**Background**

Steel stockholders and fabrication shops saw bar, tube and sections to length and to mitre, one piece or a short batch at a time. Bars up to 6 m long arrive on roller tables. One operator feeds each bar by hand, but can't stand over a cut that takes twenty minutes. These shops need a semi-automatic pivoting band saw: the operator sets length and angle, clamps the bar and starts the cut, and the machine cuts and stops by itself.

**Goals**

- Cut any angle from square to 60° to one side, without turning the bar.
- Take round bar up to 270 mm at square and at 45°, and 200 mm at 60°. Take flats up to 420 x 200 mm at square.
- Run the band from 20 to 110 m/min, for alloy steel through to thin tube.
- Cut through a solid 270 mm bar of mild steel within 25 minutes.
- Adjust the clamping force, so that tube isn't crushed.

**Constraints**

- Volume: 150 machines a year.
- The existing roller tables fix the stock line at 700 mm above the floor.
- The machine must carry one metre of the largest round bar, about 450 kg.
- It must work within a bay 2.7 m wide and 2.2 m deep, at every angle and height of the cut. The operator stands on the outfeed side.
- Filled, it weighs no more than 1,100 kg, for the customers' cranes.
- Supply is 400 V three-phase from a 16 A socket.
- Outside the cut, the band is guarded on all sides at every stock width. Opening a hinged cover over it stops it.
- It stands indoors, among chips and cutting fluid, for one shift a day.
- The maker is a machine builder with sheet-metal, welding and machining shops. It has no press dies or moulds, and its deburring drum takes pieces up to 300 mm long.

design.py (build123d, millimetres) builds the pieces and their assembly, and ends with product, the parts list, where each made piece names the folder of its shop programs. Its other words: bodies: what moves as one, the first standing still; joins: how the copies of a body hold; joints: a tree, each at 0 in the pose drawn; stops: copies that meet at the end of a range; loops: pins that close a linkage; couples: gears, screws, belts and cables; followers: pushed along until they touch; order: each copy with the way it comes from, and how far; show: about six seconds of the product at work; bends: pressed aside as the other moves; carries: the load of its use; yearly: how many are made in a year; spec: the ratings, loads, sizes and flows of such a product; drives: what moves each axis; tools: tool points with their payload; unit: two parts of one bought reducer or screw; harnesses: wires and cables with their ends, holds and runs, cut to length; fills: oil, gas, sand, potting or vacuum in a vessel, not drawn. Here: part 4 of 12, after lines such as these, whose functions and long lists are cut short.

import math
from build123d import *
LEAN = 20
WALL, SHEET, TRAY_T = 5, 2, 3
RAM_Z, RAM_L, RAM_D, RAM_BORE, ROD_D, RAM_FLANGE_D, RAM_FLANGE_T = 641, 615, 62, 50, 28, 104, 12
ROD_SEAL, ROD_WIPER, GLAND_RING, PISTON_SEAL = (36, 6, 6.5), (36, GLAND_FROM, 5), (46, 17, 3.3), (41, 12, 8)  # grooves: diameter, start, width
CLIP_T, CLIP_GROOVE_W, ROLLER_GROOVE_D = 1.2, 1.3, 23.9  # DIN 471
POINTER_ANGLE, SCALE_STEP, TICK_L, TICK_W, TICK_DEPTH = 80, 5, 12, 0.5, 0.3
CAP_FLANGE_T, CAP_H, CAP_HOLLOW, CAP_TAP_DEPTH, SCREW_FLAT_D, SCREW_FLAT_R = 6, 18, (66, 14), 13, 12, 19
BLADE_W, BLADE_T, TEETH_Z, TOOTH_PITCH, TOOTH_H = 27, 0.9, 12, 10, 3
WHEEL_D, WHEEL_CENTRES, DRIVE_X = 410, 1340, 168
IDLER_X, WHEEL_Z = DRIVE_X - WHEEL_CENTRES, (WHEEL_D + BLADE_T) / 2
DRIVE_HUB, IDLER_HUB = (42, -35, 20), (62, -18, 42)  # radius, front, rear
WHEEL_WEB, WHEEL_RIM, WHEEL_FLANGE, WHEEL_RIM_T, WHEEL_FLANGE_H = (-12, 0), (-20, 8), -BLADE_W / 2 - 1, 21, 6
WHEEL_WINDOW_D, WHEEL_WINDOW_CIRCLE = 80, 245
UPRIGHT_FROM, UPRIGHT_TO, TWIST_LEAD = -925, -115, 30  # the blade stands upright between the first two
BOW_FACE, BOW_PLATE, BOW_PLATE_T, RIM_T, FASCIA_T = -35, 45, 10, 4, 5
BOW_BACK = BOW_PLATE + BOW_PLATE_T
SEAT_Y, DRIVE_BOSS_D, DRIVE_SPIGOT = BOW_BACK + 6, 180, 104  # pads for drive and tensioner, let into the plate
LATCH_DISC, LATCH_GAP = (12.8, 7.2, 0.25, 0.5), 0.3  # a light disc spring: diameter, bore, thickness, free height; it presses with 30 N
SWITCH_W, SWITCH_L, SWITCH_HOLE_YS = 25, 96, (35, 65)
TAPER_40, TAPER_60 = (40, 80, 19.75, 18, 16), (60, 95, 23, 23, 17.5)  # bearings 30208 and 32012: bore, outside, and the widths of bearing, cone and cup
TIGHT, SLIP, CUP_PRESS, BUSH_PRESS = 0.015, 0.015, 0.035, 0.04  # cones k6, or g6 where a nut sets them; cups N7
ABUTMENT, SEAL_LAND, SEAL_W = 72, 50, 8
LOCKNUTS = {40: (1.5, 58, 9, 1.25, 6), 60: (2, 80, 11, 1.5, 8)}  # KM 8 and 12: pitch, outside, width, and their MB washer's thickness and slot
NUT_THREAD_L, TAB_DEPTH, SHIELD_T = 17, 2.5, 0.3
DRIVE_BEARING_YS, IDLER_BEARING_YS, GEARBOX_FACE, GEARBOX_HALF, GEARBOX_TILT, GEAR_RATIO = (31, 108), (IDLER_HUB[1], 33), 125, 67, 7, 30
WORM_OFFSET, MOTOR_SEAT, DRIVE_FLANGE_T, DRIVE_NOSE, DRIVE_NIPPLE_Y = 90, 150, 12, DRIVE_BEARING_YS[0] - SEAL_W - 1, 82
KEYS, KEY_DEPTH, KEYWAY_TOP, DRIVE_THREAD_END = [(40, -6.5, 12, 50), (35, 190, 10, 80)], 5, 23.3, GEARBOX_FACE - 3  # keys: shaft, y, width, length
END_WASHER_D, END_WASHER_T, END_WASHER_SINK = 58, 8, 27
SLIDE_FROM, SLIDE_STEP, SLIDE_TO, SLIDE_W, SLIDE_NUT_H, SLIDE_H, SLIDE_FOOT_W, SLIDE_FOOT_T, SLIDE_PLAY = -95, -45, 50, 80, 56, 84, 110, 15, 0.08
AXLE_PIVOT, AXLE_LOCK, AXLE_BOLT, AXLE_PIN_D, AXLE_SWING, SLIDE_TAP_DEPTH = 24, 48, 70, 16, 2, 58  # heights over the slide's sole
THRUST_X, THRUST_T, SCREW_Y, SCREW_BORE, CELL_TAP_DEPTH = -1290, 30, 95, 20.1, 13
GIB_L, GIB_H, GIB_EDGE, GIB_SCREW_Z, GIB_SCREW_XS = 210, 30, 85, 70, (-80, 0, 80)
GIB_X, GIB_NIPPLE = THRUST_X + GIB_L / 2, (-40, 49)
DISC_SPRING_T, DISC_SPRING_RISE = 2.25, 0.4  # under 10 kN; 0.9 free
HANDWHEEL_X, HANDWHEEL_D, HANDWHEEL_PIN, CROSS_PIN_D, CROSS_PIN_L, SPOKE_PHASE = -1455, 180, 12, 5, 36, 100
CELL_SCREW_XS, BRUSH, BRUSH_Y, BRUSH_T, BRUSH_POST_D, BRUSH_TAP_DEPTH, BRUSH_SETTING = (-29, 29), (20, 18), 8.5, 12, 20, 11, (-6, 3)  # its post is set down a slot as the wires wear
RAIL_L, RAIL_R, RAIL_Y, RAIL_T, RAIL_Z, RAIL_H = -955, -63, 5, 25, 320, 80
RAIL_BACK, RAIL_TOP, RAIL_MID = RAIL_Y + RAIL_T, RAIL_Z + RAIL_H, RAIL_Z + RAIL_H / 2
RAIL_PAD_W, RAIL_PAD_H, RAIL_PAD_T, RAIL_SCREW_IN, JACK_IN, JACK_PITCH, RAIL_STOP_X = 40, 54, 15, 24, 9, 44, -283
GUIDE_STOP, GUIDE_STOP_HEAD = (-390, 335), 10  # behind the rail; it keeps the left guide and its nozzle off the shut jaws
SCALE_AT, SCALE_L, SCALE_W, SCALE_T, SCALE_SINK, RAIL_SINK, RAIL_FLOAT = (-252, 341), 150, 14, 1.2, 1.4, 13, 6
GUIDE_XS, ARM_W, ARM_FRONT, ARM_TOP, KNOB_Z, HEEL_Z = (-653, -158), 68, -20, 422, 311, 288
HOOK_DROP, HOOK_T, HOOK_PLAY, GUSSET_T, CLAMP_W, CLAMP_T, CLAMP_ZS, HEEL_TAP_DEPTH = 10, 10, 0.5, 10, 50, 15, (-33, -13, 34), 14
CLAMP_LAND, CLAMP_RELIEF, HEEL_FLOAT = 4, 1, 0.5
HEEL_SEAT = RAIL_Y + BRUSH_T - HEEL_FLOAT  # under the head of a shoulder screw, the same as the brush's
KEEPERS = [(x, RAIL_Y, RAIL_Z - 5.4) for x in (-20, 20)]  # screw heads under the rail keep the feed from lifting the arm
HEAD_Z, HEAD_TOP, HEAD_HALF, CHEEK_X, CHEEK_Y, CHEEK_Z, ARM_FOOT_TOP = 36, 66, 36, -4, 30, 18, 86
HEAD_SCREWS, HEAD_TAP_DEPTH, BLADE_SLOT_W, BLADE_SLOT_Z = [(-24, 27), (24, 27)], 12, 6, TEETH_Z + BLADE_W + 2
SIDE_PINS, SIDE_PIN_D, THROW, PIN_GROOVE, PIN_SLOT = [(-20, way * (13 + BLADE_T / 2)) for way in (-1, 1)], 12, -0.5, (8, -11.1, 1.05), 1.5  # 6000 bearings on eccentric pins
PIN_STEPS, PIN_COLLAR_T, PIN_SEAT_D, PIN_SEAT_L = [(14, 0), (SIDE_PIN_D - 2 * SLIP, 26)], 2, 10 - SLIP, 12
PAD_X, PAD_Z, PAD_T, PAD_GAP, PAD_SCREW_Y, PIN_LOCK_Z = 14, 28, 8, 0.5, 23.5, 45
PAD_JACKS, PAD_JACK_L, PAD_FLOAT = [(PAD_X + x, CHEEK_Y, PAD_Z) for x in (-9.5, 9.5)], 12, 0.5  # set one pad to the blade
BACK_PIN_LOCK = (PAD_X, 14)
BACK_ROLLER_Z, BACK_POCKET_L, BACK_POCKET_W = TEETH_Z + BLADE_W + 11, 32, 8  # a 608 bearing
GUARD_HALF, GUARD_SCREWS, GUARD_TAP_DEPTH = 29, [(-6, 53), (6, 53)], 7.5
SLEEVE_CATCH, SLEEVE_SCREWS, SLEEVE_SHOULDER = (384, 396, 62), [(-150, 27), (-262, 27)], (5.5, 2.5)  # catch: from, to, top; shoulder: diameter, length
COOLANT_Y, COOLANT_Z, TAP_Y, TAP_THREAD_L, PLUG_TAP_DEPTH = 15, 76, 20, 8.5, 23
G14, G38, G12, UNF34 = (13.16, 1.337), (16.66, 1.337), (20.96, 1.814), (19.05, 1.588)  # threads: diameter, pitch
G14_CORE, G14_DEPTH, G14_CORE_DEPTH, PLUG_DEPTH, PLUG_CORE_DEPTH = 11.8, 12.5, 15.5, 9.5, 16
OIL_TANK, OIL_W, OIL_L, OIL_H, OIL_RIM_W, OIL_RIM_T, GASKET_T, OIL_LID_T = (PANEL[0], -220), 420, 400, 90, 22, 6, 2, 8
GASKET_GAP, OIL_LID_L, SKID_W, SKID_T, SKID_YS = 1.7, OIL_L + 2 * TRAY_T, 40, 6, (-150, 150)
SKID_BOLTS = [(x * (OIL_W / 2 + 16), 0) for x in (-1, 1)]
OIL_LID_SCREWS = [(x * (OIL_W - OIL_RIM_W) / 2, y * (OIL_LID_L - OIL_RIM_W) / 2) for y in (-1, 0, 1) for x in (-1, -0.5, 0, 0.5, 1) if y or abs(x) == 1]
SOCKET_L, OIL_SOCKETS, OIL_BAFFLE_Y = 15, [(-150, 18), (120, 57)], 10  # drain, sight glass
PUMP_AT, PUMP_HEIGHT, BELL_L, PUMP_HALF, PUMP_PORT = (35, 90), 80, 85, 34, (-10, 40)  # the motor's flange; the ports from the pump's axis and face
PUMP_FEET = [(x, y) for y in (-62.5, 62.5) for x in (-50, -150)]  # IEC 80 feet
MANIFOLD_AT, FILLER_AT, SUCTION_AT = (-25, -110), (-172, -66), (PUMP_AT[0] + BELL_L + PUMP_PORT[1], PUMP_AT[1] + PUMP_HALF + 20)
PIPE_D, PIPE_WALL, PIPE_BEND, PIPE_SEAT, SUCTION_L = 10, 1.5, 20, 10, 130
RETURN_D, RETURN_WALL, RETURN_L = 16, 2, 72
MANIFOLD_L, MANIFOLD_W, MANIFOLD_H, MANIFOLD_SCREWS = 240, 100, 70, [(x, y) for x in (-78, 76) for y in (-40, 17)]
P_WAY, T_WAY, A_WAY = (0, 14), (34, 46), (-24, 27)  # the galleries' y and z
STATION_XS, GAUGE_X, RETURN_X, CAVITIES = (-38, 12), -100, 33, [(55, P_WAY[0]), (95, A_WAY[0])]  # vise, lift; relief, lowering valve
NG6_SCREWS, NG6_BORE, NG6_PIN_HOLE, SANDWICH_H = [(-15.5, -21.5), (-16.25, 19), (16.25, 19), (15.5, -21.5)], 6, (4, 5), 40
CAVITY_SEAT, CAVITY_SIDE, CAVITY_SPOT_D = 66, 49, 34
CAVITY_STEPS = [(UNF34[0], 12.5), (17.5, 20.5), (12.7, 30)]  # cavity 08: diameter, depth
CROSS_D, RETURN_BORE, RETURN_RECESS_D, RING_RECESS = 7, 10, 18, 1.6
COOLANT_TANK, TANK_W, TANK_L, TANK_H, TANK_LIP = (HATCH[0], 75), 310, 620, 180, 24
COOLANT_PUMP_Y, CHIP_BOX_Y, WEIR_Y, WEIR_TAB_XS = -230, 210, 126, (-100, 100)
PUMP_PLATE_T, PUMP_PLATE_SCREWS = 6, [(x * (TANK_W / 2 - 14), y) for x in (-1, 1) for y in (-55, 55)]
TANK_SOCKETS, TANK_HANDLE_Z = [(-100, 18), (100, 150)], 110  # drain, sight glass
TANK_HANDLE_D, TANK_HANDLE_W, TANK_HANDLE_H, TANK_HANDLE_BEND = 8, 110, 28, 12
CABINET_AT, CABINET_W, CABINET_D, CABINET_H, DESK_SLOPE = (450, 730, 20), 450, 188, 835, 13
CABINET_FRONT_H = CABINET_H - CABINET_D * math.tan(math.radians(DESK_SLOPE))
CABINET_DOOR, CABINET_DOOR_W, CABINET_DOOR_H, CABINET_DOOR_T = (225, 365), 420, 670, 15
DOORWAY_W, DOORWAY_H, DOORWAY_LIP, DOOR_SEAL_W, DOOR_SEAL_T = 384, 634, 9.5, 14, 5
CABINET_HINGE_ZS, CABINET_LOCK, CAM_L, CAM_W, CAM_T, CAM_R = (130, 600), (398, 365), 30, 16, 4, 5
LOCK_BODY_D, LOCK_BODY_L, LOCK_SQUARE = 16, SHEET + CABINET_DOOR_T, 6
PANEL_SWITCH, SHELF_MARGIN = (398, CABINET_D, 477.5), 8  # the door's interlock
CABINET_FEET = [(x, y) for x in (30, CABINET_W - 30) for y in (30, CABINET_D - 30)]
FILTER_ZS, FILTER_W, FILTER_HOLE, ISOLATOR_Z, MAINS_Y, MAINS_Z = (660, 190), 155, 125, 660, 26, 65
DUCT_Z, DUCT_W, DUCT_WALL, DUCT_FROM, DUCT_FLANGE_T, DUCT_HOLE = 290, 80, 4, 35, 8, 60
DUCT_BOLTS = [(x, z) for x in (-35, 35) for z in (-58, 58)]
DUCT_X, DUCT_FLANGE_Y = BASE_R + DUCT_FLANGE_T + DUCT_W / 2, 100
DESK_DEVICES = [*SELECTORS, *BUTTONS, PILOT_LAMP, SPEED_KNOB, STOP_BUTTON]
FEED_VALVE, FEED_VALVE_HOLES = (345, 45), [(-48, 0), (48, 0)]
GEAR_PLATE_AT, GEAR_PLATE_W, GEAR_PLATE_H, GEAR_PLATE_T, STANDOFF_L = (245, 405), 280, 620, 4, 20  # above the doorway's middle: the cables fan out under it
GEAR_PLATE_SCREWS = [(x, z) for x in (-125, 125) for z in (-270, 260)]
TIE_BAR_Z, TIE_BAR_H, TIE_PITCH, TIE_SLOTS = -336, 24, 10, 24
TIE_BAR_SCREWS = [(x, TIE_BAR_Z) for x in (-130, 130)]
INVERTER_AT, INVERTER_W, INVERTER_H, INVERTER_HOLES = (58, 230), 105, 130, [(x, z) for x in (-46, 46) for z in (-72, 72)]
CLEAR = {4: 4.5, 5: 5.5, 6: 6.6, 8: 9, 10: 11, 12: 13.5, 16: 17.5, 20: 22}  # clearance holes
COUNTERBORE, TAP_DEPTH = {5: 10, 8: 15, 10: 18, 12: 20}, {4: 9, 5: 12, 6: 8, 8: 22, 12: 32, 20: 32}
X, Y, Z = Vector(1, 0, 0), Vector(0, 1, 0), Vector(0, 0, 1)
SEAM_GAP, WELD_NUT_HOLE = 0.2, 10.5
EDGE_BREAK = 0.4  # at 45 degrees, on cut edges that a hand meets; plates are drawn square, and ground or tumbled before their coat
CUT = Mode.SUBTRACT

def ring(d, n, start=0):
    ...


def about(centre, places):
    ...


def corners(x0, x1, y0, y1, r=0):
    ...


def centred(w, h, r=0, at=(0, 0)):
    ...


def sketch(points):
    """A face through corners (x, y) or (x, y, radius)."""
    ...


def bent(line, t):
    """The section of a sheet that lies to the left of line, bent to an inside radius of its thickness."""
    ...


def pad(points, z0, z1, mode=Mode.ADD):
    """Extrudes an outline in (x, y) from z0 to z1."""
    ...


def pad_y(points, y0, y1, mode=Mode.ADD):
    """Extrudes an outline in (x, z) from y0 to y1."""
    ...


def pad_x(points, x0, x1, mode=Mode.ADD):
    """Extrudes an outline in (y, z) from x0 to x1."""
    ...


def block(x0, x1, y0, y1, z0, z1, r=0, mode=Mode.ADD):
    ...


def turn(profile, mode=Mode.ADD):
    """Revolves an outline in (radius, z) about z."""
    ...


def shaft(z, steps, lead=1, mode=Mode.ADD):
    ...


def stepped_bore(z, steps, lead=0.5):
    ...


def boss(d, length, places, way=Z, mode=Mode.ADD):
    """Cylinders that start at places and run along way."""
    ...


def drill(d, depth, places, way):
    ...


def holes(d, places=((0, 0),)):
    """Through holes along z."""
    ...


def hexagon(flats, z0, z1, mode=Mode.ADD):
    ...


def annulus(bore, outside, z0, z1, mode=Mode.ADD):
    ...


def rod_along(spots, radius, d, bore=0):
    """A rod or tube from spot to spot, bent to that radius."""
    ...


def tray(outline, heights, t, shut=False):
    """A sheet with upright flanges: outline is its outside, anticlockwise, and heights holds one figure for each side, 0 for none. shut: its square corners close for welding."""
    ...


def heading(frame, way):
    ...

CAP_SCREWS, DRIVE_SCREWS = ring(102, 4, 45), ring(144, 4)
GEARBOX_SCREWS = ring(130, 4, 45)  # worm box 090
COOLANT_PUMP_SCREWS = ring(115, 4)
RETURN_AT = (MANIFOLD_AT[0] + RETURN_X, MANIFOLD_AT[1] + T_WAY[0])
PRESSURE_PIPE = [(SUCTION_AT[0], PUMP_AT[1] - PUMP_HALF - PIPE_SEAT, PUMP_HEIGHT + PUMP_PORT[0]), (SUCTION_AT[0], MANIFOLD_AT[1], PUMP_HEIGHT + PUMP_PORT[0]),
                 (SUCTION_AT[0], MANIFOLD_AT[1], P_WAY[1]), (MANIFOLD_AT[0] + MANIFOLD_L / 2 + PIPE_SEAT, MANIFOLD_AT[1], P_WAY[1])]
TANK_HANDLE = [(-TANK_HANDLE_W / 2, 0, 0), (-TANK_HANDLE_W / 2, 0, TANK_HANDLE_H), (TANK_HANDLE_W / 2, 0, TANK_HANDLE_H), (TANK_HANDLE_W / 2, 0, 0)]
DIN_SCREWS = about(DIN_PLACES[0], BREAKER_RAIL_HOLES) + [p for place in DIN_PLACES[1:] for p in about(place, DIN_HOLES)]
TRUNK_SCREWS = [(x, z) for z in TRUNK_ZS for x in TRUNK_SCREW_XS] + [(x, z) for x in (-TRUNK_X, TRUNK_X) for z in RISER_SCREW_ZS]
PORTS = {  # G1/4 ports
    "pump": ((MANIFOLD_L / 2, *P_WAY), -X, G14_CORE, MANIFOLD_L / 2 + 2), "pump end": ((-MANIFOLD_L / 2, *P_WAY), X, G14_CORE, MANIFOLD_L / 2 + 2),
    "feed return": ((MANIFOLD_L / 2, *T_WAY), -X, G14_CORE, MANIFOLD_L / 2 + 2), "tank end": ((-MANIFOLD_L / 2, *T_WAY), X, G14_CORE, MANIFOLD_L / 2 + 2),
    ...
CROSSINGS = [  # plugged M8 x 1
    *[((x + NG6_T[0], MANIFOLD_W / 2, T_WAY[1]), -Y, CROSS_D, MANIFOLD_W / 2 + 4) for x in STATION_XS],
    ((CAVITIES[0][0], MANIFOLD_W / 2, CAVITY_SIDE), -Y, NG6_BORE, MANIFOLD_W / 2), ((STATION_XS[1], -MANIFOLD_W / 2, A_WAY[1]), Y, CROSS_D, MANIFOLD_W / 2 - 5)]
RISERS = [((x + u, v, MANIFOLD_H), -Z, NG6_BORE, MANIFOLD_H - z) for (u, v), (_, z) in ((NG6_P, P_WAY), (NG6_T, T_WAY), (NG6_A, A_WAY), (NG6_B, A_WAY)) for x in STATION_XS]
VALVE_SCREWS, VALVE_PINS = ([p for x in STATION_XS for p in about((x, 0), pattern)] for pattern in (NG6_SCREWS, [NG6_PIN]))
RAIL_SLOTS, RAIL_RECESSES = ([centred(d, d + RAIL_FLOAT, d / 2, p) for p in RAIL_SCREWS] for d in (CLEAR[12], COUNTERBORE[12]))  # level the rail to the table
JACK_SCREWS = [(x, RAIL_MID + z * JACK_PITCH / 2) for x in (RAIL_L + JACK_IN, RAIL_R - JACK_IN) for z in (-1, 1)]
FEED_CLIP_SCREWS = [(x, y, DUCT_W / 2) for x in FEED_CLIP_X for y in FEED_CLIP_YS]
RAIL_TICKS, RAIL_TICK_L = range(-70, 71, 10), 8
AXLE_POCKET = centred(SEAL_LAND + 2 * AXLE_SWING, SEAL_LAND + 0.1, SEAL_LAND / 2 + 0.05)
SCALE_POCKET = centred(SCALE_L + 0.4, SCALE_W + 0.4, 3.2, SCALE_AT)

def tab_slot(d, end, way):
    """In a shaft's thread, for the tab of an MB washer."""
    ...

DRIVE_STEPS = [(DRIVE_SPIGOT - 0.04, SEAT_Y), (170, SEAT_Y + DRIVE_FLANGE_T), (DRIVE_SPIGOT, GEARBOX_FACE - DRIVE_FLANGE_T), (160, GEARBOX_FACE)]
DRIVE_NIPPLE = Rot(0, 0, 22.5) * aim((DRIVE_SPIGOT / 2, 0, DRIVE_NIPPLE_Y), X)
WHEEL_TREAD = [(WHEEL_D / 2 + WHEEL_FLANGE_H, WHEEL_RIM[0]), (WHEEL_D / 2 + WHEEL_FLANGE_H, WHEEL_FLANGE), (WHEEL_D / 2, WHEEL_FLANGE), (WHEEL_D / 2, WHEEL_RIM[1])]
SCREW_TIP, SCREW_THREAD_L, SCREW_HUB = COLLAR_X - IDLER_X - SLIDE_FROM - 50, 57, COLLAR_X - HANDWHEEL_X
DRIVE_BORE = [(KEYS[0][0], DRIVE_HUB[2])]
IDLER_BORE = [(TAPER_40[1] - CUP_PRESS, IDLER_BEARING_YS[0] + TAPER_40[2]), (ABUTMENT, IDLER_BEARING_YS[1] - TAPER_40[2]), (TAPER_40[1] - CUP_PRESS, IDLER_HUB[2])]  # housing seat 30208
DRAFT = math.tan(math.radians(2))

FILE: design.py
def band_wheel(hub, tread=WHEEL_TREAD, stock=0):
    """Cast, with six windows in the web. The blade's back runs 1 off the flange; its teeth overhang the rim. stock: on the hub's ends, for the pattern."""
    (r, *ends), inside = hub, WHEEL_D / 2 - WHEEL_RIM_T
    front, rear = ([(0, end + more), (r - DRAFT * stock, end + more), (r + DRAFT * abs(end - web), web, 4), (inside, web, 4), (inside + DRAFT * abs(edge - web), edge)]
                   for end, more, web, (_, edge) in zip(ends, (-stock, stock), WHEEL_WEB, (tread[0], tread[-1])))
    turn([*front, *tread, *rear[::-1]])
    thick = WHEEL_WEB[1] - WHEEL_WEB[0]
    with Locations(*[(*p, WHEEL_WEB[0] + thick / 2) for p in ring(WHEEL_WINDOW_CIRCLE, 6)]):
        Cone(WHEEL_WINDOW_D / 2, WHEEL_WINDOW_D / 2 + 0.5, thick, mode=CUT)


def make_drive_wheel():
    wide = KEYS[0][2]
    with BuildPart() as wheel:
        band_wheel(DRIVE_HUB)
        stepped_bore(DRIVE_HUB[1], DRIVE_BORE)
        block(0, KEYWAY_TOP, -wide / 2, wide / 2, *DRIVE_HUB[1:], mode=CUT)  # keyed hub 40
    return wheel.part


def make_idler_wheel():
    with BuildPart() as wheel:
        band_wheel(IDLER_HUB)
        stepped_bore(IDLER_HUB[1], IDLER_BORE)
        drill(6, CAP_TAP_DEPTH, [(*p, IDLER_HUB[1]) for p in CAP_SCREWS], Z)
    return wheel.part


def make_drive_shaft():
    (d, _, wide, *_), (_, front, rear), shoulder = TAPER_40, DRIVE_HUB, DRIVE_BEARING_YS[0]
    with BuildPart() as axle:
        shaft(front + 1, [(d + TIGHT, rear), (SEAL_LAND, shoulder), (d + TIGHT, round(shoulder + wide)), (d - SLIP, DRIVE_THREAD_END), (KEYS[1][0] - SLIP, GEARBOX_FACE + 2 * GEARBOX_HALF)])
        for seat, y, key_w, key_l in KEYS:  # keyed shaft 40 and 35
            pad_x(centred(key_w, key_l, key_w / 2, (0, y)), seat / 2 - KEY_DEPTH, seat / 2, CUT)
        tab_slot(d, DRIVE_THREAD_END, -1)
        drill(12, TAP_DEPTH[12], [(0, 0, front + 1)], Z)
    return axle.part

def make_drive_housing():
    (_, cup, wide, *_), (front, rear) = TAPER_40, DRIVE_BEARING_YS
    with BuildPart() as housing:
        shaft(DRIVE_NOSE, DRIVE_STEPS)
        stepped_bore(DRIVE_NOSE, [(cup - CUP_PRESS, front + wide), (ABUTMENT, rear - wide), (cup - CUP_PRESS, GEARBOX_FACE - 3.5), (110, GEARBOX_FACE)])  # housing seat 30208; worm box 090 spigot
        drill(CLEAR[10], DRIVE_FLANGE_T, [(*p, SEAT_Y) for p in DRIVE_SCREWS], Z)
        drill(CLEAR[10], DRIVE_FLANGE_T, [(*p, GEARBOX_FACE) for p in GEARBOX_SCREWS], -Z)
        drill(6, TAP_DEPTH[6], [DRIVE_NIPPLE.position], heading(DRIVE_NIPPLE, -Z))
        drill(5, DRIVE_SPIGOT / 2, [DRIVE_NIPPLE.position], heading(DRIVE_NIPPLE, -Z))
    return housing.part


def make_end_washer():
    with BuildPart() as washer:
        shaft(0, [(END_WASHER_D, END_WASHER_T)], 0.5)
        with Locations((0, 0, END_WASHER_T)):
            CounterSinkHole(CLEAR[12] / 2, END_WASHER_SINK / 2, counter_sink_angle=90)
    return washer.part


def make_idler_axle():
    """Rocks on a pin in the slide; a bolt draws its tail over to track the blade."""
    d, (front, rear) = TAPER_40[0], IDLER_BEARING_YS
    with BuildPart() as axle:
        shaft(front - 12, [(d - SLIP, rear), (SEAL_LAND, SEAT_Y + SLIDE_H)], 1.5)
        tab_slot(d, front - 12, 1)
        drill(AXLE_PIN_D + 2 * SLIP, SEAL_LAND, [(0, SEAL_LAND / 2, SEAT_Y + AXLE_PIVOT)], -Y)
        drill(12, TAP_DEPTH[12], [(SEAL_LAND / 2, 0, SEAT_Y + AXLE_BOLT)], -X)
    return axle.part


def make_tension_slide():
    foot = (SLIDE_FOOT_W - SLIDE_PLAY) / 2
    with BuildPart() as slide:
        block(SLIDE_FROM, SLIDE_TO, -foot, foot, 0, SLIDE_FOOT_T - SLIDE_PLAY)
        pad_y([(SLIDE_FROM, 0), (SLIDE_TO, 0), (SLIDE_TO, SLIDE_H), (SLIDE_STEP, SLIDE_H), (SLIDE_STEP, SLIDE_NUT_H), (SLIDE_FROM, SLIDE_NUT_H)], -SLIDE_W / 2, SLIDE_W / 2)
        pad(AXLE_POCKET, 0, SLIDE_H, CUT)
        drill(AXLE_PIN_D, SLIDE_W, [(0, SLIDE_W / 2, AXLE_PIVOT)], -Y)
        drill(10, SLIDE_TO, [(0, 0, AXLE_LOCK)], X)
        drill(CLEAR[12], SLIDE_TO, [(0, 0, AXLE_BOLT)], X)
        drill(20, SLIDE_TAP_DEPTH, [(SLIDE_FROM, 0, SCREW_Y - SEAT_Y)], X)
    return slide.part


def make_gib():
    inner, outer = SLIDE_W / 2 + 1, GIB_EDGE
    with BuildPart() as gib:
        pad_x([(SLIDE_FOOT_W / 2, 0), (outer, 0), (outer, GIB_H), (inner, GIB_H), (inner, SLIDE_FOOT_T), (SLIDE_FOOT_W / 2, SLIDE_FOOT_T)], -GIB_L / 2, GIB_L / 2)
        holes(CLEAR[10], [(x, GIB_SCREW_Z) for x in GIB_SCREW_XS])
        holes(6, [GIB_NIPPLE])
    return gib.part


def make_thrust_block():
    half, low = GIB_EDGE, BOW_BACK - SCREW_Y
    with BuildPart() as thrust:
        pad([(low, -half), (low + GIB_H, -half), (40, -35, 10), (40, 35, 10), (low + GIB_H, half), (low, half)], 0, THRUST_T)
        holes(SCREW_BORE)
        drill(6, CELL_TAP_DEPTH, [(x, 0, THRUST_T) for x in CELL_SCREW_XS], -Z)
    return thrust.part


def make_tension_screw():
    """M20; its collar's face is at z = 0."""
    with BuildPart() as screw:
        shaft(SCREW_TIP, [(20, 0), (36, 14), (22, SCREW_HUB), (15.97, SCREW_HUB + 30)], 1.5)
        chamfer(screw.edges().filter_by(GeomType.CIRCLE).group_by(SortBy.RADIUS)[-1], EDGE_BREAK)
        drill(CROSS_PIN_D, 20, [(-10, 0, SCREW_HUB + HANDWHEEL_PIN)], X)
    return screw.part


def make_blade():
    """Flat on the wheels, twisted upright between the guides. Its teeth face the drive wheel; they have no set"""
    r, twist = WHEEL_D / 2, 90 - LEAN
    start, end = IDLER_X + TWIST_LEAD, DRIVE_X - TWIST_LEAD

    def lower_run(x):
        share = min((x - start) / (UPRIGHT_FROM - start), (end - x) / (end - UPRIGHT_TO), 1)
        return Pos(x, 0, 0) * Rot(-twist * max(share, 0), 0, 0)

    def section(x):
        return lower_run(x) * (Plane.YZ * sketch(centred(BLADE_W, BLADE_T)))

    def on_wheel(x, angle):
        return Pos(x, 0, WHEEL_Z) * Rot(0, -angle, 0) * Pos(0, 0, -WHEEL_Z)

    xs, wrapped = range(IDLER_X + TOOTH_PITCH // 2, DRIVE_X, TOOTH_PITCH), int(math.pi * r / TOOTH_PITCH)
    places = [*map(lower_run, xs), *(on_wheel(x, 180) for x in xs),
              *(on_wheel(x, first + 180 * (k + 0.5) / wrapped) for x, first in ((DRIVE_X, 0), (IDLER_X, 180)) for k in range(wrapped))]
    face, edge = 0.3 - TOOTH_PITCH / 2, BLADE_W / 2
    gullet = Solid.extrude(Pos(0, 0, -1.5) * sketch([(face, edge + 0.1), (face, edge - TOOTH_H), (-face, edge + 0.1)]), Z * 3)
    with BuildPart() as blade:
        pad_y(corners(IDLER_X - r - BLADE_T, DRIVE_X + r + BLADE_T, -BLADE_T / 2, WHEEL_D + 1.5 * BLADE_T, r + BLADE_T), -BLADE_W / 2, BLADE_W / 2)
        pad_y(corners(IDLER_X - r, DRIVE_X + r, BLADE_T / 2, WHEEL_D + BLADE_T / 2, r), -BLADE_W, BLADE_W, CUT)
        block(start, end, -BLADE_W, BLADE_W, -5, 5, mode=CUT)
        loft([section(start + (UPRIGHT_FROM - start) * k / 6) for k in range(7)])
        extrude(section(UPRIGHT_FROM), UPRIGHT_TO - UPRIGHT_FROM, dir=X)
        loft([section(end + (UPRIGHT_TO - end) * k / 6) for k in range(7)])
        add([place * gullet for place in places], mode=CUT)
    return blade.part


# ======== Guides
def make_guide_rail():
    with BuildPart() as rail:
        block(RAIL_L, RAIL_R, RAIL_Z, RAIL_TOP, 0, RAIL_T)
        for slot, recess in zip(RAIL_SLOTS, RAIL_RECESSES):
            pad(slot, 0, RAIL_T, CUT)
            pad(recess, RAIL_T - RAIL_SINK, RAIL_T, CUT)
        holes(8, JACK_SCREWS)
        holes(6, [(RAIL_STOP_X, RAIL_MID)])
        drill(6, HEEL_TAP_DEPTH, [(*GUIDE_STOP, 0)], Z)
        pad(SCALE_POCKET, RAIL_T - SCALE_SINK, RAIL_T, CUT)
    return rail.part


def make_rail_scale():
    with BuildPart() as strip:
        pad(centred(SCALE_L, SCALE_W, 3), 0, SCALE_T)
        with BuildSketch(Plane.XY.offset(SCALE_T)):
            with Locations(*[(x, 0) for x in RAIL_TICKS]):
                Rectangle(0.3, RAIL_TICK_L)
        extrude(amount=-TICK_DEPTH, mode=CUT)
    return strip.part


def make_guide_arm():
    with BuildPart() as arm:
        block(-ARM_W / 2, ARM_W / 2, ARM_FRONT, RAIL_Y, ARM_FOOT_TOP, ARM_TOP)
        drill(CLEAR[12], RAIL_Y - ARM_FRONT, [(0, ARM_FRONT, KNOB_Z)], Y)
        drill(6, HEEL_TAP_DEPTH, [(0, RAIL_Y, HEEL_Z), *KEEPERS], -Y)
    return arm.part


def make_arm_hook():
    """Hangs the arm on the rail."""
    half, low = ARM_W / 2, RAIL_TOP - HOOK_DROP
    with BuildPart() as hook:
        block(-half, half, RAIL_Y, RAIL_BACK + HOOK_T, low, ARM_TOP)
        block(-half, half, RAIL_Y, RAIL_BACK + HOOK_PLAY, low, RAIL_TOP, mode=CUT)
    return hook.part


def make_arm_foot():
    """Carries the guide head, and leads the coolant from tap to nozzle."""
    half = ARM_W / 2
    with BuildPart() as foot:
        block(-half, half, -HEAD_HALF, HEAD_HALF, HEAD_TOP, ARM_FOOT_TOP)
        drill(CLEAR[8], ARM_FOOT_TOP - HEAD_TOP, [(*p, HEAD_TOP) for p in HEAD_SCREWS], Z)
        drill(8.5, ARM_W, [(-half, COOLANT_Y, COOLANT_Z)], X)
        for way in (-1, 1):
            drill(10, PLUG_TAP_DEPTH, [(way * half, COOLANT_Y, COOLANT_Z)], X * -way)
        drill(10, TAP_THREAD_L, [(0, TAP_Y, ARM_FOOT_TOP)], -Z)
        drill(8.5, TAP_THREAD_L + 4, [(0, TAP_Y, ARM_FOOT_TOP)], -Z)
    return foot.part


def make_arm_gusset():
    half = ARM_W / 2
    with BuildPart() as gusset:
        pad([(2 - half, 0), (half - 2, 0), (half - 14, 20, 4), (14 - half, 20, 4)], 0, GUSSET_T)
    return gusset.part


def make_clamp_plate():
    """Rocks on its heel, and the knob draws its toe onto the rail; it floats on a shoulder screw, which keeps it from turning or dropping."""
    (low, heel, top), back = CLAMP_ZS, RAIL_BACK + CLAMP_T
    toe_side, heel_side = ([(y, end), (y, land), (y + CLAMP_RELIEF, land), (y + CLAMP_RELIEF, heel)] for y, end, land in ((RAIL_BACK, top, top - CLAMP_LAND), (RAIL_Y, low, low + CLAMP_LAND)))
    with BuildPart() as clamp:
        pad_x([(back, low), (back, top), *toe_side, *heel_side[::-1]], -CLAMP_W / 2, CLAMP_W / 2)
        drill(12, CLAMP_T, [(0, RAIL_BACK, 0)], Y)
        drill(CLEAR[8], RAIL_T + CLAMP_T, [(0, RAIL_Y, HEEL_Z - KNOB_Z)], Y)
        drill(COUNTERBORE[8], back - HEEL_SEAT, [(0, HEEL_SEAT, HEEL_Z - KNOB_Z)], Y)
    return clamp.part


def make_guide_head():
    half, seat = ARM_W / 2, PAD_GAP + PAD_T
    with BuildPart() as head:
        block(-half, half, -HEAD_HALF, HEAD_HALF, HEAD_Z, HEAD_TOP)
        block(CHEEK_X, half, -CHEEK_Y, CHEEK_Y, CHEEK_Z, HEAD_Z)
        block(-half, half, -seat, seat + PAD_FLOAT, CHEEK_Z, HEAD_Z, mode=CUT)
        block(-half, half, -BLADE_SLOT_W / 2, BLADE_SLOT_W / 2, HEAD_Z, BLADE_SLOT_Z, mode=CUT)
        pad(centred(BACK_POCKET_L, BACK_POCKET_W, BACK_POCKET_W / 2, (PAD_X, 0)), HEAD_Z, HEAD_TOP, CUT)
        drill(8, 2 * HEAD_HALF, [(PAD_X, -HEAD_HALF, BACK_ROLLER_Z)], Y)
        drill(CLEAR[5], 2 * HEAD_HALF, [(PAD_X, -HEAD_HALF, PAD_Z)], Y)
        holes(SIDE_PIN_D, SIDE_PINS)
        for way in (-1, 1):
            drill(6, 20, [(SIDE_PINS[0][0], way * HEAD_HALF, PIN_LOCK_Z)], Y * -way)
            drill(COUNTERBORE[5], CHEEK_Y - PAD_SCREW_Y, [(PAD_X, way * CHEEK_Y, PAD_Z)], Y * -way)
        drill(4, CHEEK_Y - seat, PAD_JACKS, -Y)
        drill(CLEAR[4], CHEEK_Y - seat - PAD_JACK_L, PAD_JACKS, -Y)
        drill(6, HEAD_TOP - BACK_ROLLER_Z, [(*BACK_PIN_LOCK, HEAD_TOP)], -Z)
        drill(8, HEAD_TAP_DEPTH, [(x, way * y, HEAD_TOP) for x, y in HEAD_SCREWS for way in (-1, 1)], -Z)
        drill(5, GUARD_TAP_DEPTH, [(-half, *p) for p in GUARD_SCREWS], X)
    return head.part


def make_guide_pin():
    """Turning it by its slot sets the bearing against the blade."""
    (d, z, wide), end = PIN_GROOVE, -PIN_COLLAR_T - PIN_SEAT_L
    with BuildPart() as pin:
        shaft(-PIN_COLLAR_T, PIN_STEPS[1:], 0.5)
        boss(PIN_STEPS[0][0], PIN_COLLAR_T, [(0, 0, 0)], -Z)
        boss(PIN_SEAT_D, PIN_SEAT_L, [(THROW, 0, end)])
        drill(SIDE_PIN_D, wide, [(THROW, 0, z)], Z)
        boss(d, wide, [(THROW, 0, z)])
        pad(centred(SIDE_PIN_D, PIN_SLOT), end, end + PIN_SLOT, CUT)
    return pin.part


# ======== Power pack
def tank_end(w, h, t, sockets=()):
    pad([(-w / 2, 0, 2 * t), (w / 2, 0, 2 * t), (w / 2, h), (-w / 2, h)], 0, t)
    if sockets:
        holes(19, sockets)


def lid_outline(t, screw_d):
    pad(centred(OIL_W, OIL_LID_L, 3), 0, t)
    holes(screw_d, OIL_LID_SCREWS)


def lid_opening(t):
    pad(centred(OIL_W - 2 * OIL_RIM_W, OIL_LID_L - 2 * OIL_RIM_W, 5), 0, t, CUT)


def make_oil_tank():
    with BuildPart() as tank:
        pad_y(bent([(-OIL_W / 2, OIL_H), (-OIL_W / 2, 0), (OIL_W / 2, 0), (OIL_W / 2, OIL_H)], TRAY_T), -OIL_L / 2, OIL_L / 2)
    return tank.part


def make_oil_tank_front():
    with BuildPart() as end:
        tank_end(OIL_W, OIL_H, TRAY_T, OIL_SOCKETS)
    return end.part


def make_oil_tank_end():
    with BuildPart() as end:
        tank_end(OIL_W, OIL_H, TRAY_T)
    return end.part


def make_oil_baffle():
    """The returning oil goes round its free end to the strainer."""
    right = OIL_W / 2 - TRAY_T
    with BuildPart() as baffle:
        pad([(70 - right, TRAY_T), (right - 8, TRAY_T), (right, TRAY_T + 8), (right, OIL_H - 10), (70 - right, OIL_H - 10, 5)], 0, TRAY_T)
    return baffle.part


def make_oil_tank_skid():
    with BuildPart() as skid:
        pad(centred(OIL_W + 60, SKID_W), -SKID_T, 0)
        holes(CLEAR[8], SKID_BOLTS)
    return skid.part


def make_oil_tank_rim():
    with BuildPart() as rim:
        lid_outline(OIL_RIM_T, 6)
        lid_opening(OIL_RIM_T)
    return rim.part


def make_lid_gasket():
    with BuildPart() as gasket:
        lid_outline(GASKET_T, CLEAR[6])
        lid_opening(GASKET_T)
    return gasket.part


def make_oil_tank_lid():
    with BuildPart() as lid:
        lid_outline(OIL_LID_T, CLEAR[6])
        holes(8, about(PUMP_AT, PUMP_FEET) + about(MANIFOLD_AT, MANIFOLD_SCREWS))
        holes(20, [FILLER_AT])
        holes(24, [SUCTION_AT])
        holes(RETURN_BORE, [RETURN_AT])
    return lid.part


def make_return_pipe():
    """Its mouth is mitred, and lies under the oil."""
    with BuildPart() as pipe:
        annulus(RETURN_D - 2 * RETURN_WALL, RETURN_D, -RETURN_L - RETURN_D, 0)
        split(bisect_by=Plane(origin=(0, 0, -RETURN_L), z_dir=(-1, 0, 1)))
    return pipe.part


def make_pressure_pipe():
    with BuildPart() as pipe:
        rod_along(PRESSURE_PIPE, PIPE_BEND, PIPE_D, PIPE_D - 2 * PIPE_WALL)
    return pipe.part


def make_manifold():
    """Two NG6 stations between a pressure and a tank gallery, with cavities for the relief and the lowering valve."""
    with BuildPart() as manifold:
        pad(centred(MANIFOLD_L, MANIFOLD_W), 0, MANIFOLD_H)
        for mouth, way, d, depth in [*PORTS.values(), *CROSSINGS, *RISERS]:
            drill(d, depth, [mouth], way)
        for mouth, way, _, _ in PORTS.values():
            drill(G14[0], G14_DEPTH, [mouth], way)
            drill(G14_CORE, G14_CORE_DEPTH, [mouth], way)
        for mouth, way, _, _ in CROSSINGS:
            drill(8, PLUG_DEPTH, [mouth], way)
            drill(CROSS_D, PLUG_CORE_DEPTH, [mouth], way)
        drill(5, TAP_DEPTH[5], [(*p, MANIFOLD_H) for p in VALVE_SCREWS], -Z)
        drill(*NG6_PIN_HOLE, [(*p, MANIFOLD_H) for p in VALVE_PINS], -Z)
        for place, (_, z) in zip(CAVITIES, (P_WAY, A_WAY)):
            drill(CAVITY_SPOT_D, MANIFOLD_H, [(*place, CAVITY_SEAT)], Z)
            for d, depth in [*CAVITY_STEPS, (CROSS_D, CAVITY_SEAT - z)]:
                drill(d, depth, [(*place, CAVITY_SEAT)], -Z)
        drill(RETURN_BORE, T_WAY[1], [(RETURN_X, T_WAY[0], 0)], Z)
        drill(RETURN_RECESS_D, RING_RECESS, [(RETURN_X, T_WAY[0], 0)], Z)
        holes(CLEAR[8], MANIFOLD_SCREWS)
    return manifold.part


# ======== Coolant tank
def make_coolant_tank():
    """A floor and two sides, their top edges turned inward."""
    half = TANK_W / 2
    with BuildPart() as tank:
        pad_y(bent([(TANK_LIP - half, TANK_H), (-half, TANK_H), (-half, 0), (half, 0), (half, TANK_H), (half - TANK_LIP, TANK_H)], SHEET), -TANK_L / 2, TANK_L / 2)
        drill(6.4, SHEET, [(x, y + COOLANT_PUMP_Y, TANK_H) for x, y in PUMP_PLATE_SCREWS], -Z)  # for clinch nuts M5
    return tank.part


def make_coolant_tank_end():
    with BuildPart() as end:
        tank_end(TANK_W, TANK_H, SHEET)
    return end.part


def make_coolant_tank_face():
    with BuildPart() as end:
        tank_end(TANK_W, TANK_H, SHEET, TANK_SOCKETS)
    return end.part


def make_weir():
    """Fines settle before it; its two tabs locate the chip box."""
    half, crest = TANK_W / 2 - SHEET, TANK_H - 70
    with BuildPart() as weir:
        pad([(6 - half, SHEET), (half - 6, SHEET), (half, SHEET + 6), (half, crest), (-half, crest), (-half, SHEET + 6)], -SHEET / 2, SHEET / 2)
        for x in WEIR_TAB_XS:
            pad([(x - 25, crest), (x + 25, crest), (x + 12, TANK_H), (x + 12, TANK_H + 14, 8), (x - 12, TANK_H + 14, 8), (x - 12, TANK_H)], -SHEET / 2, SHEET / 2)
    return weir.part


def make_tank_handle():
    with BuildPart() as handle:
        rod_along(TANK_HANDLE, TANK_HANDLE_BEND, TANK_HANDLE_D)
    return handle.part


def make_pump_plate():
    with BuildPart() as plate:
        pad(centred(TANK_W, 150, 5), 0, PUMP_PLATE_T)
        holes(96)
        holes(6, COOLANT_PUMP_SCREWS)
        holes(CLEAR[5], PUMP_PLATE_SCREWS)
    return plate.part


def make_chip_box():
    with BuildPart() as box:
        tray(centred(TANK_W - 10, 200), [120] * 4, SHEET, shut=True)
        with BuildSketch():
            with GridLocations(12, 70, 20, 2):
                SlotOverall(60, 2, rotation=90)
            with Locations(*[(x, WEIR_Y - CHIP_BOX_Y) for x in WEIR_TAB_XS]):
                SlotOverall(28, 4)
        extrude(amount=SHEET, mode=CUT)
    return box.part


# ======== Cabinet
def make_duct():
    with BuildPart() as duct:
        pad_y(centred(DUCT_W, DUCT_W, 2 * DUCT_WALL), DUCT_FROM, CABINET_AT[1] - DUCT_FLANGE_T)
        pad_y(centred(DUCT_W - 2 * DUCT_WALL, DUCT_W - 2 * DUCT_WALL, DUCT_WALL), DUCT_FROM, CABINET_AT[1], CUT)
        drill(DUCT_HOLE, DUCT_WALL, [(-DUCT_W / 2, DUCT_FLANGE_Y, 0)], X)
        drill(5, DUCT_WALL, FEED_CLIP_SCREWS, -Z)
    return duct.part


def make_duct_cap():
    with BuildPart() as cap:
        pad(centred(DUCT_W - DUCT_WALL, DUCT_W - DUCT_WALL, 6), 0, TRAY_T)
    return cap.part


def make_duct_flange():
    with BuildPart() as flange:
        pad(centred(110, 146, 8), 0, DUCT_FLANGE_T)
        holes(DUCT_HOLE)
        holes(CLEAR[8], DUCT_BOLTS)
    return flange.part


def make_cabinet_shell():
    """Back and sides."""
    deep, duct = CABINET_D - SHEET, (DUCT_X - CABINET_AT[0], DUCT_Z - CABINET_AT[2])
    under, fall = CABINET_H - SHEET / math.cos(math.radians(DESK_SLOPE)), math.tan(math.radians(DESK_SLOPE))
    with BuildPart() as shell:
        pad(bent([(0, deep), (0, 0), (CABINET_W, 0), (CABINET_W, deep)], SHEET), 0, under - 2 * SHEET * fall)
        pad_x([(0, under), (deep, under - deep * fall), (deep, under)], 0, CABINET_W, CUT)
        for x, z in zip((0, CABINET_W - SHEET), FILTER_ZS):
            pad_x(centred(FILTER_HOLE, FILTER_HOLE, 0, (CABINET_D / 2, z)), x, x + SHEET, CUT)
        drill(22.5, SHEET, [(CABINET_W, CABINET_D / 2, ISOLATOR_Z)], -X)
        drill(16.5, SHEET, [(CABINET_W, MAINS_Y, MAINS_Z)], -X)
        drill(DUCT_HOLE, SHEET, [(duct[0], 0, duct[1])], Y)
        drill(CLEAR[8], SHEET, [(x, 0, z) for x, z in about(duct, DUCT_BOLTS)], Y)
    return shell.part


def make_cabinet_front():
    a, b, c, d = centred(DOORWAY_W + 2 * SHEET, DOORWAY_H + 2 * SHEET, 0, CABINET_DOOR)
    with BuildPart() as front:
        block(0, CABINET_W, 0, CABINET_FRONT_H - SHEET / math.cos(math.radians(DESK_SLOPE)), 0, SHEET)
        pad([(*a[:2], 2 * SHEET), b, (*c[:2], 2 * SHEET), d], 0, SHEET, CUT)
    return front.part


def make_doorway_lip():
    """Two of them line the doorway, and press into the door's seal."""
    w, h = DOORWAY_W / 2 + SHEET, DOORWAY_H / 2 + SHEET
    with BuildPart() as lip:
        pad(bent([(-w, h - SHEET), (-w, -h), (w, -h)], SHEET), -DOORWAY_LIP, SHEET)
    return lip.part


def make_cabinet_floor():
    with BuildPart() as floor:
        block(SHEET, CABINET_W - SHEET, SHEET, CABINET_D - SHEET, 0, RIM_T, SHEET)
        holes(WELD_NUT_HOLE, CABINET_FEET)
    return floor.part


def make_desk():
    with BuildPart() as desk:
        block(0, CABINET_W, 0, CABINET_D / math.cos(math.radians(DESK_SLOPE)), -SHEET, 0, 3)
        holes(22.5, DESK_DEVICES)  # 22 hole
        holes(CLEAR[6], about(FEED_VALVE, FEED_VALVE_HOLES))
    return desk.part


def make_cabinet_door():
    with BuildPart() as door:
        tray(centred(CABINET_DOOR_W, CABINET_DOOR_H, 0, CABINET_DOOR), [CABINET_DOOR_T] * 4, SHEET, shut=True)
        holes(LOCK_BODY_D + 0.3, [CABINET_LOCK])
    return door.part


def make_switch_shelf():
    """Stands off the cabinet's side, under the door's interlock."""
    with BuildPart() as shelf:
        block(PANEL_SWITCH[0] + SHEET - CABINET_W, SHELF_MARGIN, SWITCH_HOLE_YS[0] - SHELF_MARGIN, SWITCH_HOLE_YS[1] + SHELF_MARGIN, -RIM_T, 0)
        holes(4, [(0, y) for y in SWITCH_HOLE_YS])
    return shelf.part


def make_gear_plate():
    with BuildPart() as plate:
        pad(centred(GEAR_PLATE_W, GEAR_PLATE_H, 5), -GEAR_PLATE_T, 0)
        holes(CLEAR[6], GEAR_PLATE_SCREWS)
        holes(4, about(INVERTER_AT, INVERTER_HOLES) + DIN_SCREWS + TRUNK_SCREWS)
    return plate.part


def make_tie_bar():
    """Under the terminals: each cable's jacket is tied to a web between two slots."""
    with BuildPart() as bar:
        pad(centred(GEAR_PLATE_W, TIE_BAR_H, 5, (0, TIE_BAR_Z)), -GEAR_PLATE_T, 0)
        with BuildSketch():
            with Locations((0, TIE_BAR_Z)), GridLocations(TIE_PITCH, 0, TIE_SLOTS, 1):
                SlotOverall(12, 4.5, rotation=90)
        extrude(amount=-GEAR_PLATE_T, mode=CUT)
        holes(CLEAR[6], TIE_BAR_SCREWS)
    return bar.part


# ======== Standard parts
FLATS = {4: 7, 5: 8, 6: 10, 8: 13, 10: 16, 12: 18, 16: 24, 20: 30}
WASHER_8 = (8.4, 16, 1.6)  # ISO 7089


def make_cap_screw(d, length):  # ISO 4762
    head, key = {4: (7, 3), 5: (8.5, 4), 6: (10, 5), 8: (13, 6), 10: (16, 8), 12: (18, 10)}[d]
    with BuildPart() as screw:
        shaft(-length, [(d, 0), (head, d)], 0.5)
        hexagon(key, d / 2, d, CUT)
    return screw.part


def make_hex_bolt(d, length):  # ISO 4017
    with BuildPart() as bolt:
        boss(d, length, [(0, 0, 0)], -Z)
        hexagon(FLATS[d], 0, {6: 4, 8: 5.3, 10: 6.4, 12: 7.5, 16: 10}[d])
    return bolt.part


def make_button_screw(d, length):  # ISO 7380
    with BuildPart() as screw:
        turn([(0, -length), (d / 2, -length), (d / 2, 0), (0.95 * d if d < 6 else 0.875 * d, 0), (0.8 * d, 0.55 * d, 0.45 * d), (0, 0.55 * d)])
        hexagon(0.6 * d, 0.15 * d, d, CUT)
    return screw.part


def make_countersunk_screw(d, length):  # ISO 10642
    with BuildPart() as screw:
        turn([(0, -length), (d / 2, -length), (d / 2, -0.62 * d), (1.12 * d, 0), (0, 0)])
        hexagon(0.6 * d, -0.4 * d, 0, CUT)
    return screw.part

def make_set_screw(d, length):  # ISO 4026
    with BuildPart() as screw:
        shaft(-length, [(d, 0)], 0.5)
        hexagon(d / 2, -d / 2, 0, CUT)
    return screw.part


def make_nut(d, high=None):  # ISO 4032, or another of that height
    with BuildPart() as nut:
        hexagon(FLATS[d], 0, high or {4: 3.2, 5: 4.7, 6: 5.2, 8: 6.8, 10: 8.4, 12: 10.8}[d])
        holes(d)
    return nut.part


def make_weld_nut():  # DIN 929 M8; its collar centres it in the hole
    with BuildPart() as nut:
        hexagon(14, 0, 5.6)
        boss(WELD_NUT_HOLE - 0.1, 0.9, [(0, 0, 0)], -Z)
        holes(8)
    return nut.part


def make_piston_nut():  # ISO 10512 M16 x 1.5
    with BuildPart() as nut:
        hexagon(FLATS[16], 0, 14.8)
        shaft(13, [(22.5, 19.6)])
        holes(16)
    return nut.part


def make_clinch_nut():  # M5
    with BuildPart() as nut:
        turn([(2.5, -0.9), (3.2, -0.9), (3.2, 0), (4.35, 0), (4.35, 2), (2.5, 2)])
    return nut.part


def make_o_ring(bore, cord):
    with BuildPart() as seal:
        Torus((bore + cord) / 2, cord / 2)
    return seal.part


def make_lip_seal(bore, outside, wide):
    """A U ring, free; its lips point up z."""
    r0, r1, flare = bore / 2, outside / 2, 0.35
    with BuildPart() as seal:
        turn([(r0, 0), (r1, 0), (r1 + flare, wide - 0.5), (r1 - 0.8, wide), ((r0 + r1) / 2, wide / 2), (r0 + 0.8, wide), (r0 - flare, wide - 0.5)])
    return seal.part


def make_piston_seal():
    """Double-acting, free."""
    root, bore, wide = PISTON_SEAL[0] / 2 - 0.5, RAM_BORE / 2, PISTON_SEAL[2] - 1.5
    with BuildPart() as seal:
        turn([(root, 0), (bore - 0.3, 0), (bore + 0.7, 1.2), (bore - 0.3, wide / 2), (bore + 0.7, wide - 1.2), (bore - 0.3, wide), (root, wide)])
    return seal.part


def make_grease_nipple():  # DIN 71412 A M6
    with BuildPart() as nipple:
        turn([(0, -5.5), (3, -5.5), (3, 3), (2.2, 5), (2.2, 6), (3.25, 7.5, 1), (2, 10), (0, 10)])
        hexagon(7, 0, 3)
    return nipple.part


def make_screw_plug(d):  # DIN 908
    with BuildPart() as plug:
        shaft(-10, [(d, 0), (round(d + 5), 3)], 0.5)
        hexagon(round(d / 2.1), -4, 3, CUT)
    return plug.part


def make_dowel(d, length):  # ISO 2338
    with BuildPart() as pin:
        shaft(0, [(d, length)], 0.4)
    return pin.part


def make_spring_pin(d, length):  # ISO 8752, as driven in
    with BuildPart() as pin:
        shaft(0, [(d, length)], 0.4)
        holes(0.6 * d)
        block(0, d, -0.05 * d, 0.05 * d, 0, length, mode=CUT)
    return pin.part


def make_weld_stud(d, length, flange=0):  # ISO 13918
    with BuildPart() as pin:
        boss(d, length, [(0, 0, 0)])
        if flange:
            boss(2 * d, flange, [(0, 0, 0)], -Z)
    return pin.part


def make_circlip(groove_d):  # DIN 471
    r = groove_d / 2
    with BuildPart() as clip:
        boss(groove_d + 4.2, CLIP_T, [(0, -0.5, 0)])
        block(-5, 5, r - 3.5, r + 4, 0, CLIP_T, 1.5)
        holes(groove_d)
        holes(2, [(-3, r + 1.9), (3, r + 1.9)])
        block(-0.8, 0.8, 0, r + 4.5, 0, CLIP_T, mode=CUT)
    return clip.part


def make_set_collar():  # DIN 705 A 20
    with BuildPart() as collar:
        turn(corners(10, 16, 0, 14))
        drill(6, 16, [(0, 0, 7)], X)
    return collar.part


def make_ring(bore, outside, wide):
    """A washer, spacer or bush, or a ring of a bearing."""
    with BuildPart() as plain:
        turn(corners(bore / 2, outside / 2, 0, wide))
    return plain.part


def raceway(outside, wide, cup_w, z):
    return outside / 2 - 2.5 - (z - wide + cup_w) * math.tan(math.radians(14))


def make_cone(bore, outside, wide, cone_w, cup_w):
    """A taper roller bearing's inner ring with its rollers; its back face is at z = 0."""
    rib, (near, far) = (2 * bore + outside) / 6, (wide - cup_w + 0.5, cone_w - 2)
    with BuildPart() as cone:
        turn([(bore / 2, 0, 1.5), (rib + 2, 0), (rib + 2, near - 2), *((raceway(outside, wide, cup_w, z) - 0.03, z) for z in (near, far)), (rib - 2, far - 1), (rib - 2, cone_w), (bore / 2, cone_w)])
    return cone.part


def make_cup(bore, outside, wide, cone_w, cup_w):
    with BuildPart() as cup:
        turn([(outside / 2, wide, 1.5), (outside / 2, wide - cup_w), *((raceway(outside, wide, cup_w, z), z) for z in (wide - cup_w, wide))])
    return cup.part


def make_shaft_seal(bore, outside, wide):  # DIN 3760, free; its lip points up z
    r0, r1 = bore / 2, outside / 2 + 0.15
    with BuildPart() as seal:
        turn([(r0 + 1, 0), (r1, 0), (r1, wide), (r1 - 2, wide), (r1 - 2, 2), (r0 + 3, 2), (r0 + 3, wide - 1), (r0 + 1, wide - 1), (r0 - 0.4, wide - 2.5)])
    return seal.part


def make_disc_spring():  # DIN 2093 A 40, as loaded
    t, rise = DISC_SPRING_T, DISC_SPRING_RISE
    with BuildPart() as disc:
        turn([(10.2, rise), (20, 0), (20, t), (10.2, t + rise)])
    return disc.part


def make_latch_disc():
    d, bore, t, high = LATCH_DISC
    with BuildPart() as washer:
        turn([(d / 2, 0), (d / 2, t), (bore / 2, high), (bore / 2, high - t)])
    return washer.part


def make_e_clip():  # DIN 6799 8
    with BuildPart() as clip:
        annulus(PIN_GROOVE[0], 16, 0, 1)
        block(0, 8, -3.5, 3.5, 0, 1, mode=CUT)
    return clip.part


def make_shoulder_screw():  # ISO 7379 8 x 12, M6
    with BuildPart() as screw:
        shaft(-11, [(6, 0), (7.97, BRUSH_T), (13, BRUSH_T + 5.5)], 0.5)
        hexagon(4, BRUSH_T + 2, BRUSH_T + 6, CUT)
    return screw.part


def make_flat_shoulder_screw():  # DIN 923 M4
    d, length = SLEEVE_SHOULDER
    with BuildPart() as screw:
        shaft(-6, [(4, 0), (d, length), (11, length + 2.4)], 0.4)
        pad(centred(12, 1), length + 1.2, length + 2.4, CUT)
    return screw.part


def make_p_clip(d):
    """Holds a line that runs along x, beside its screw."""
    _, y, z = clipped(d)
    with BuildPart() as clip:
        block(-6, 6, y, 6, 0, CLIP_T)
        boss(d + 2 * CLIP_T, 12, [(-6, y, z)], X)
        drill(d, 12, [(-6, y, z)], X)
        holes(CLEAR[5])
    return clip.part


def clipped(d):
    return 0, -d / 2 - 8, d / 2 + CLIP_T + 0.3


def make_lock_washer(d):  # MB; one of its teeth is bent into the nut
    _, outside, wide, t, slot = LOCKNUTS[d]
    root, half = TAB_DEPTH - outside / 2, slot / 2 - 0.2
    with BuildPart() as washer:
        annulus(d + 0.1, outside + 4, 0, t)
        with PolarLocations(outside / 2 + 2, 13):
            Box(10, 7, 3 * t, mode=CUT)
        block(d / 2 - TAB_DEPTH + 0.2, d / 2 + 1, -half, half, 0, t)
        block(-outside, root - t, -slot, slot, 0, t, mode=CUT)
        block(root - t, root, -half, half, 0, wide - 2)
    return washer.part


def make_locknut(d):  # KM; it stands on its washer
    _, outside, wide, t, slot = LOCKNUTS[d]
    with BuildPart() as nut:
        turn([(d / 2, t), (outside / 2 - 4, t), (outside / 2, t + 2.5), (outside / 2, t + wide), (d / 2, t + wide)])
        with PolarLocations(outside / 2, 4):
            Box(2 * TAB_DEPTH, slot, 3 * wide, mode=CUT)
    return nut.part


def make_key(d, z, wide, length):  # DIN 6885 A
    floor = d / 2 - KEY_DEPTH
    with BuildPart() as key:
        pad_x(centred(wide, length, wide / 2, (0, z)), floor, floor + 8)
    return key.part
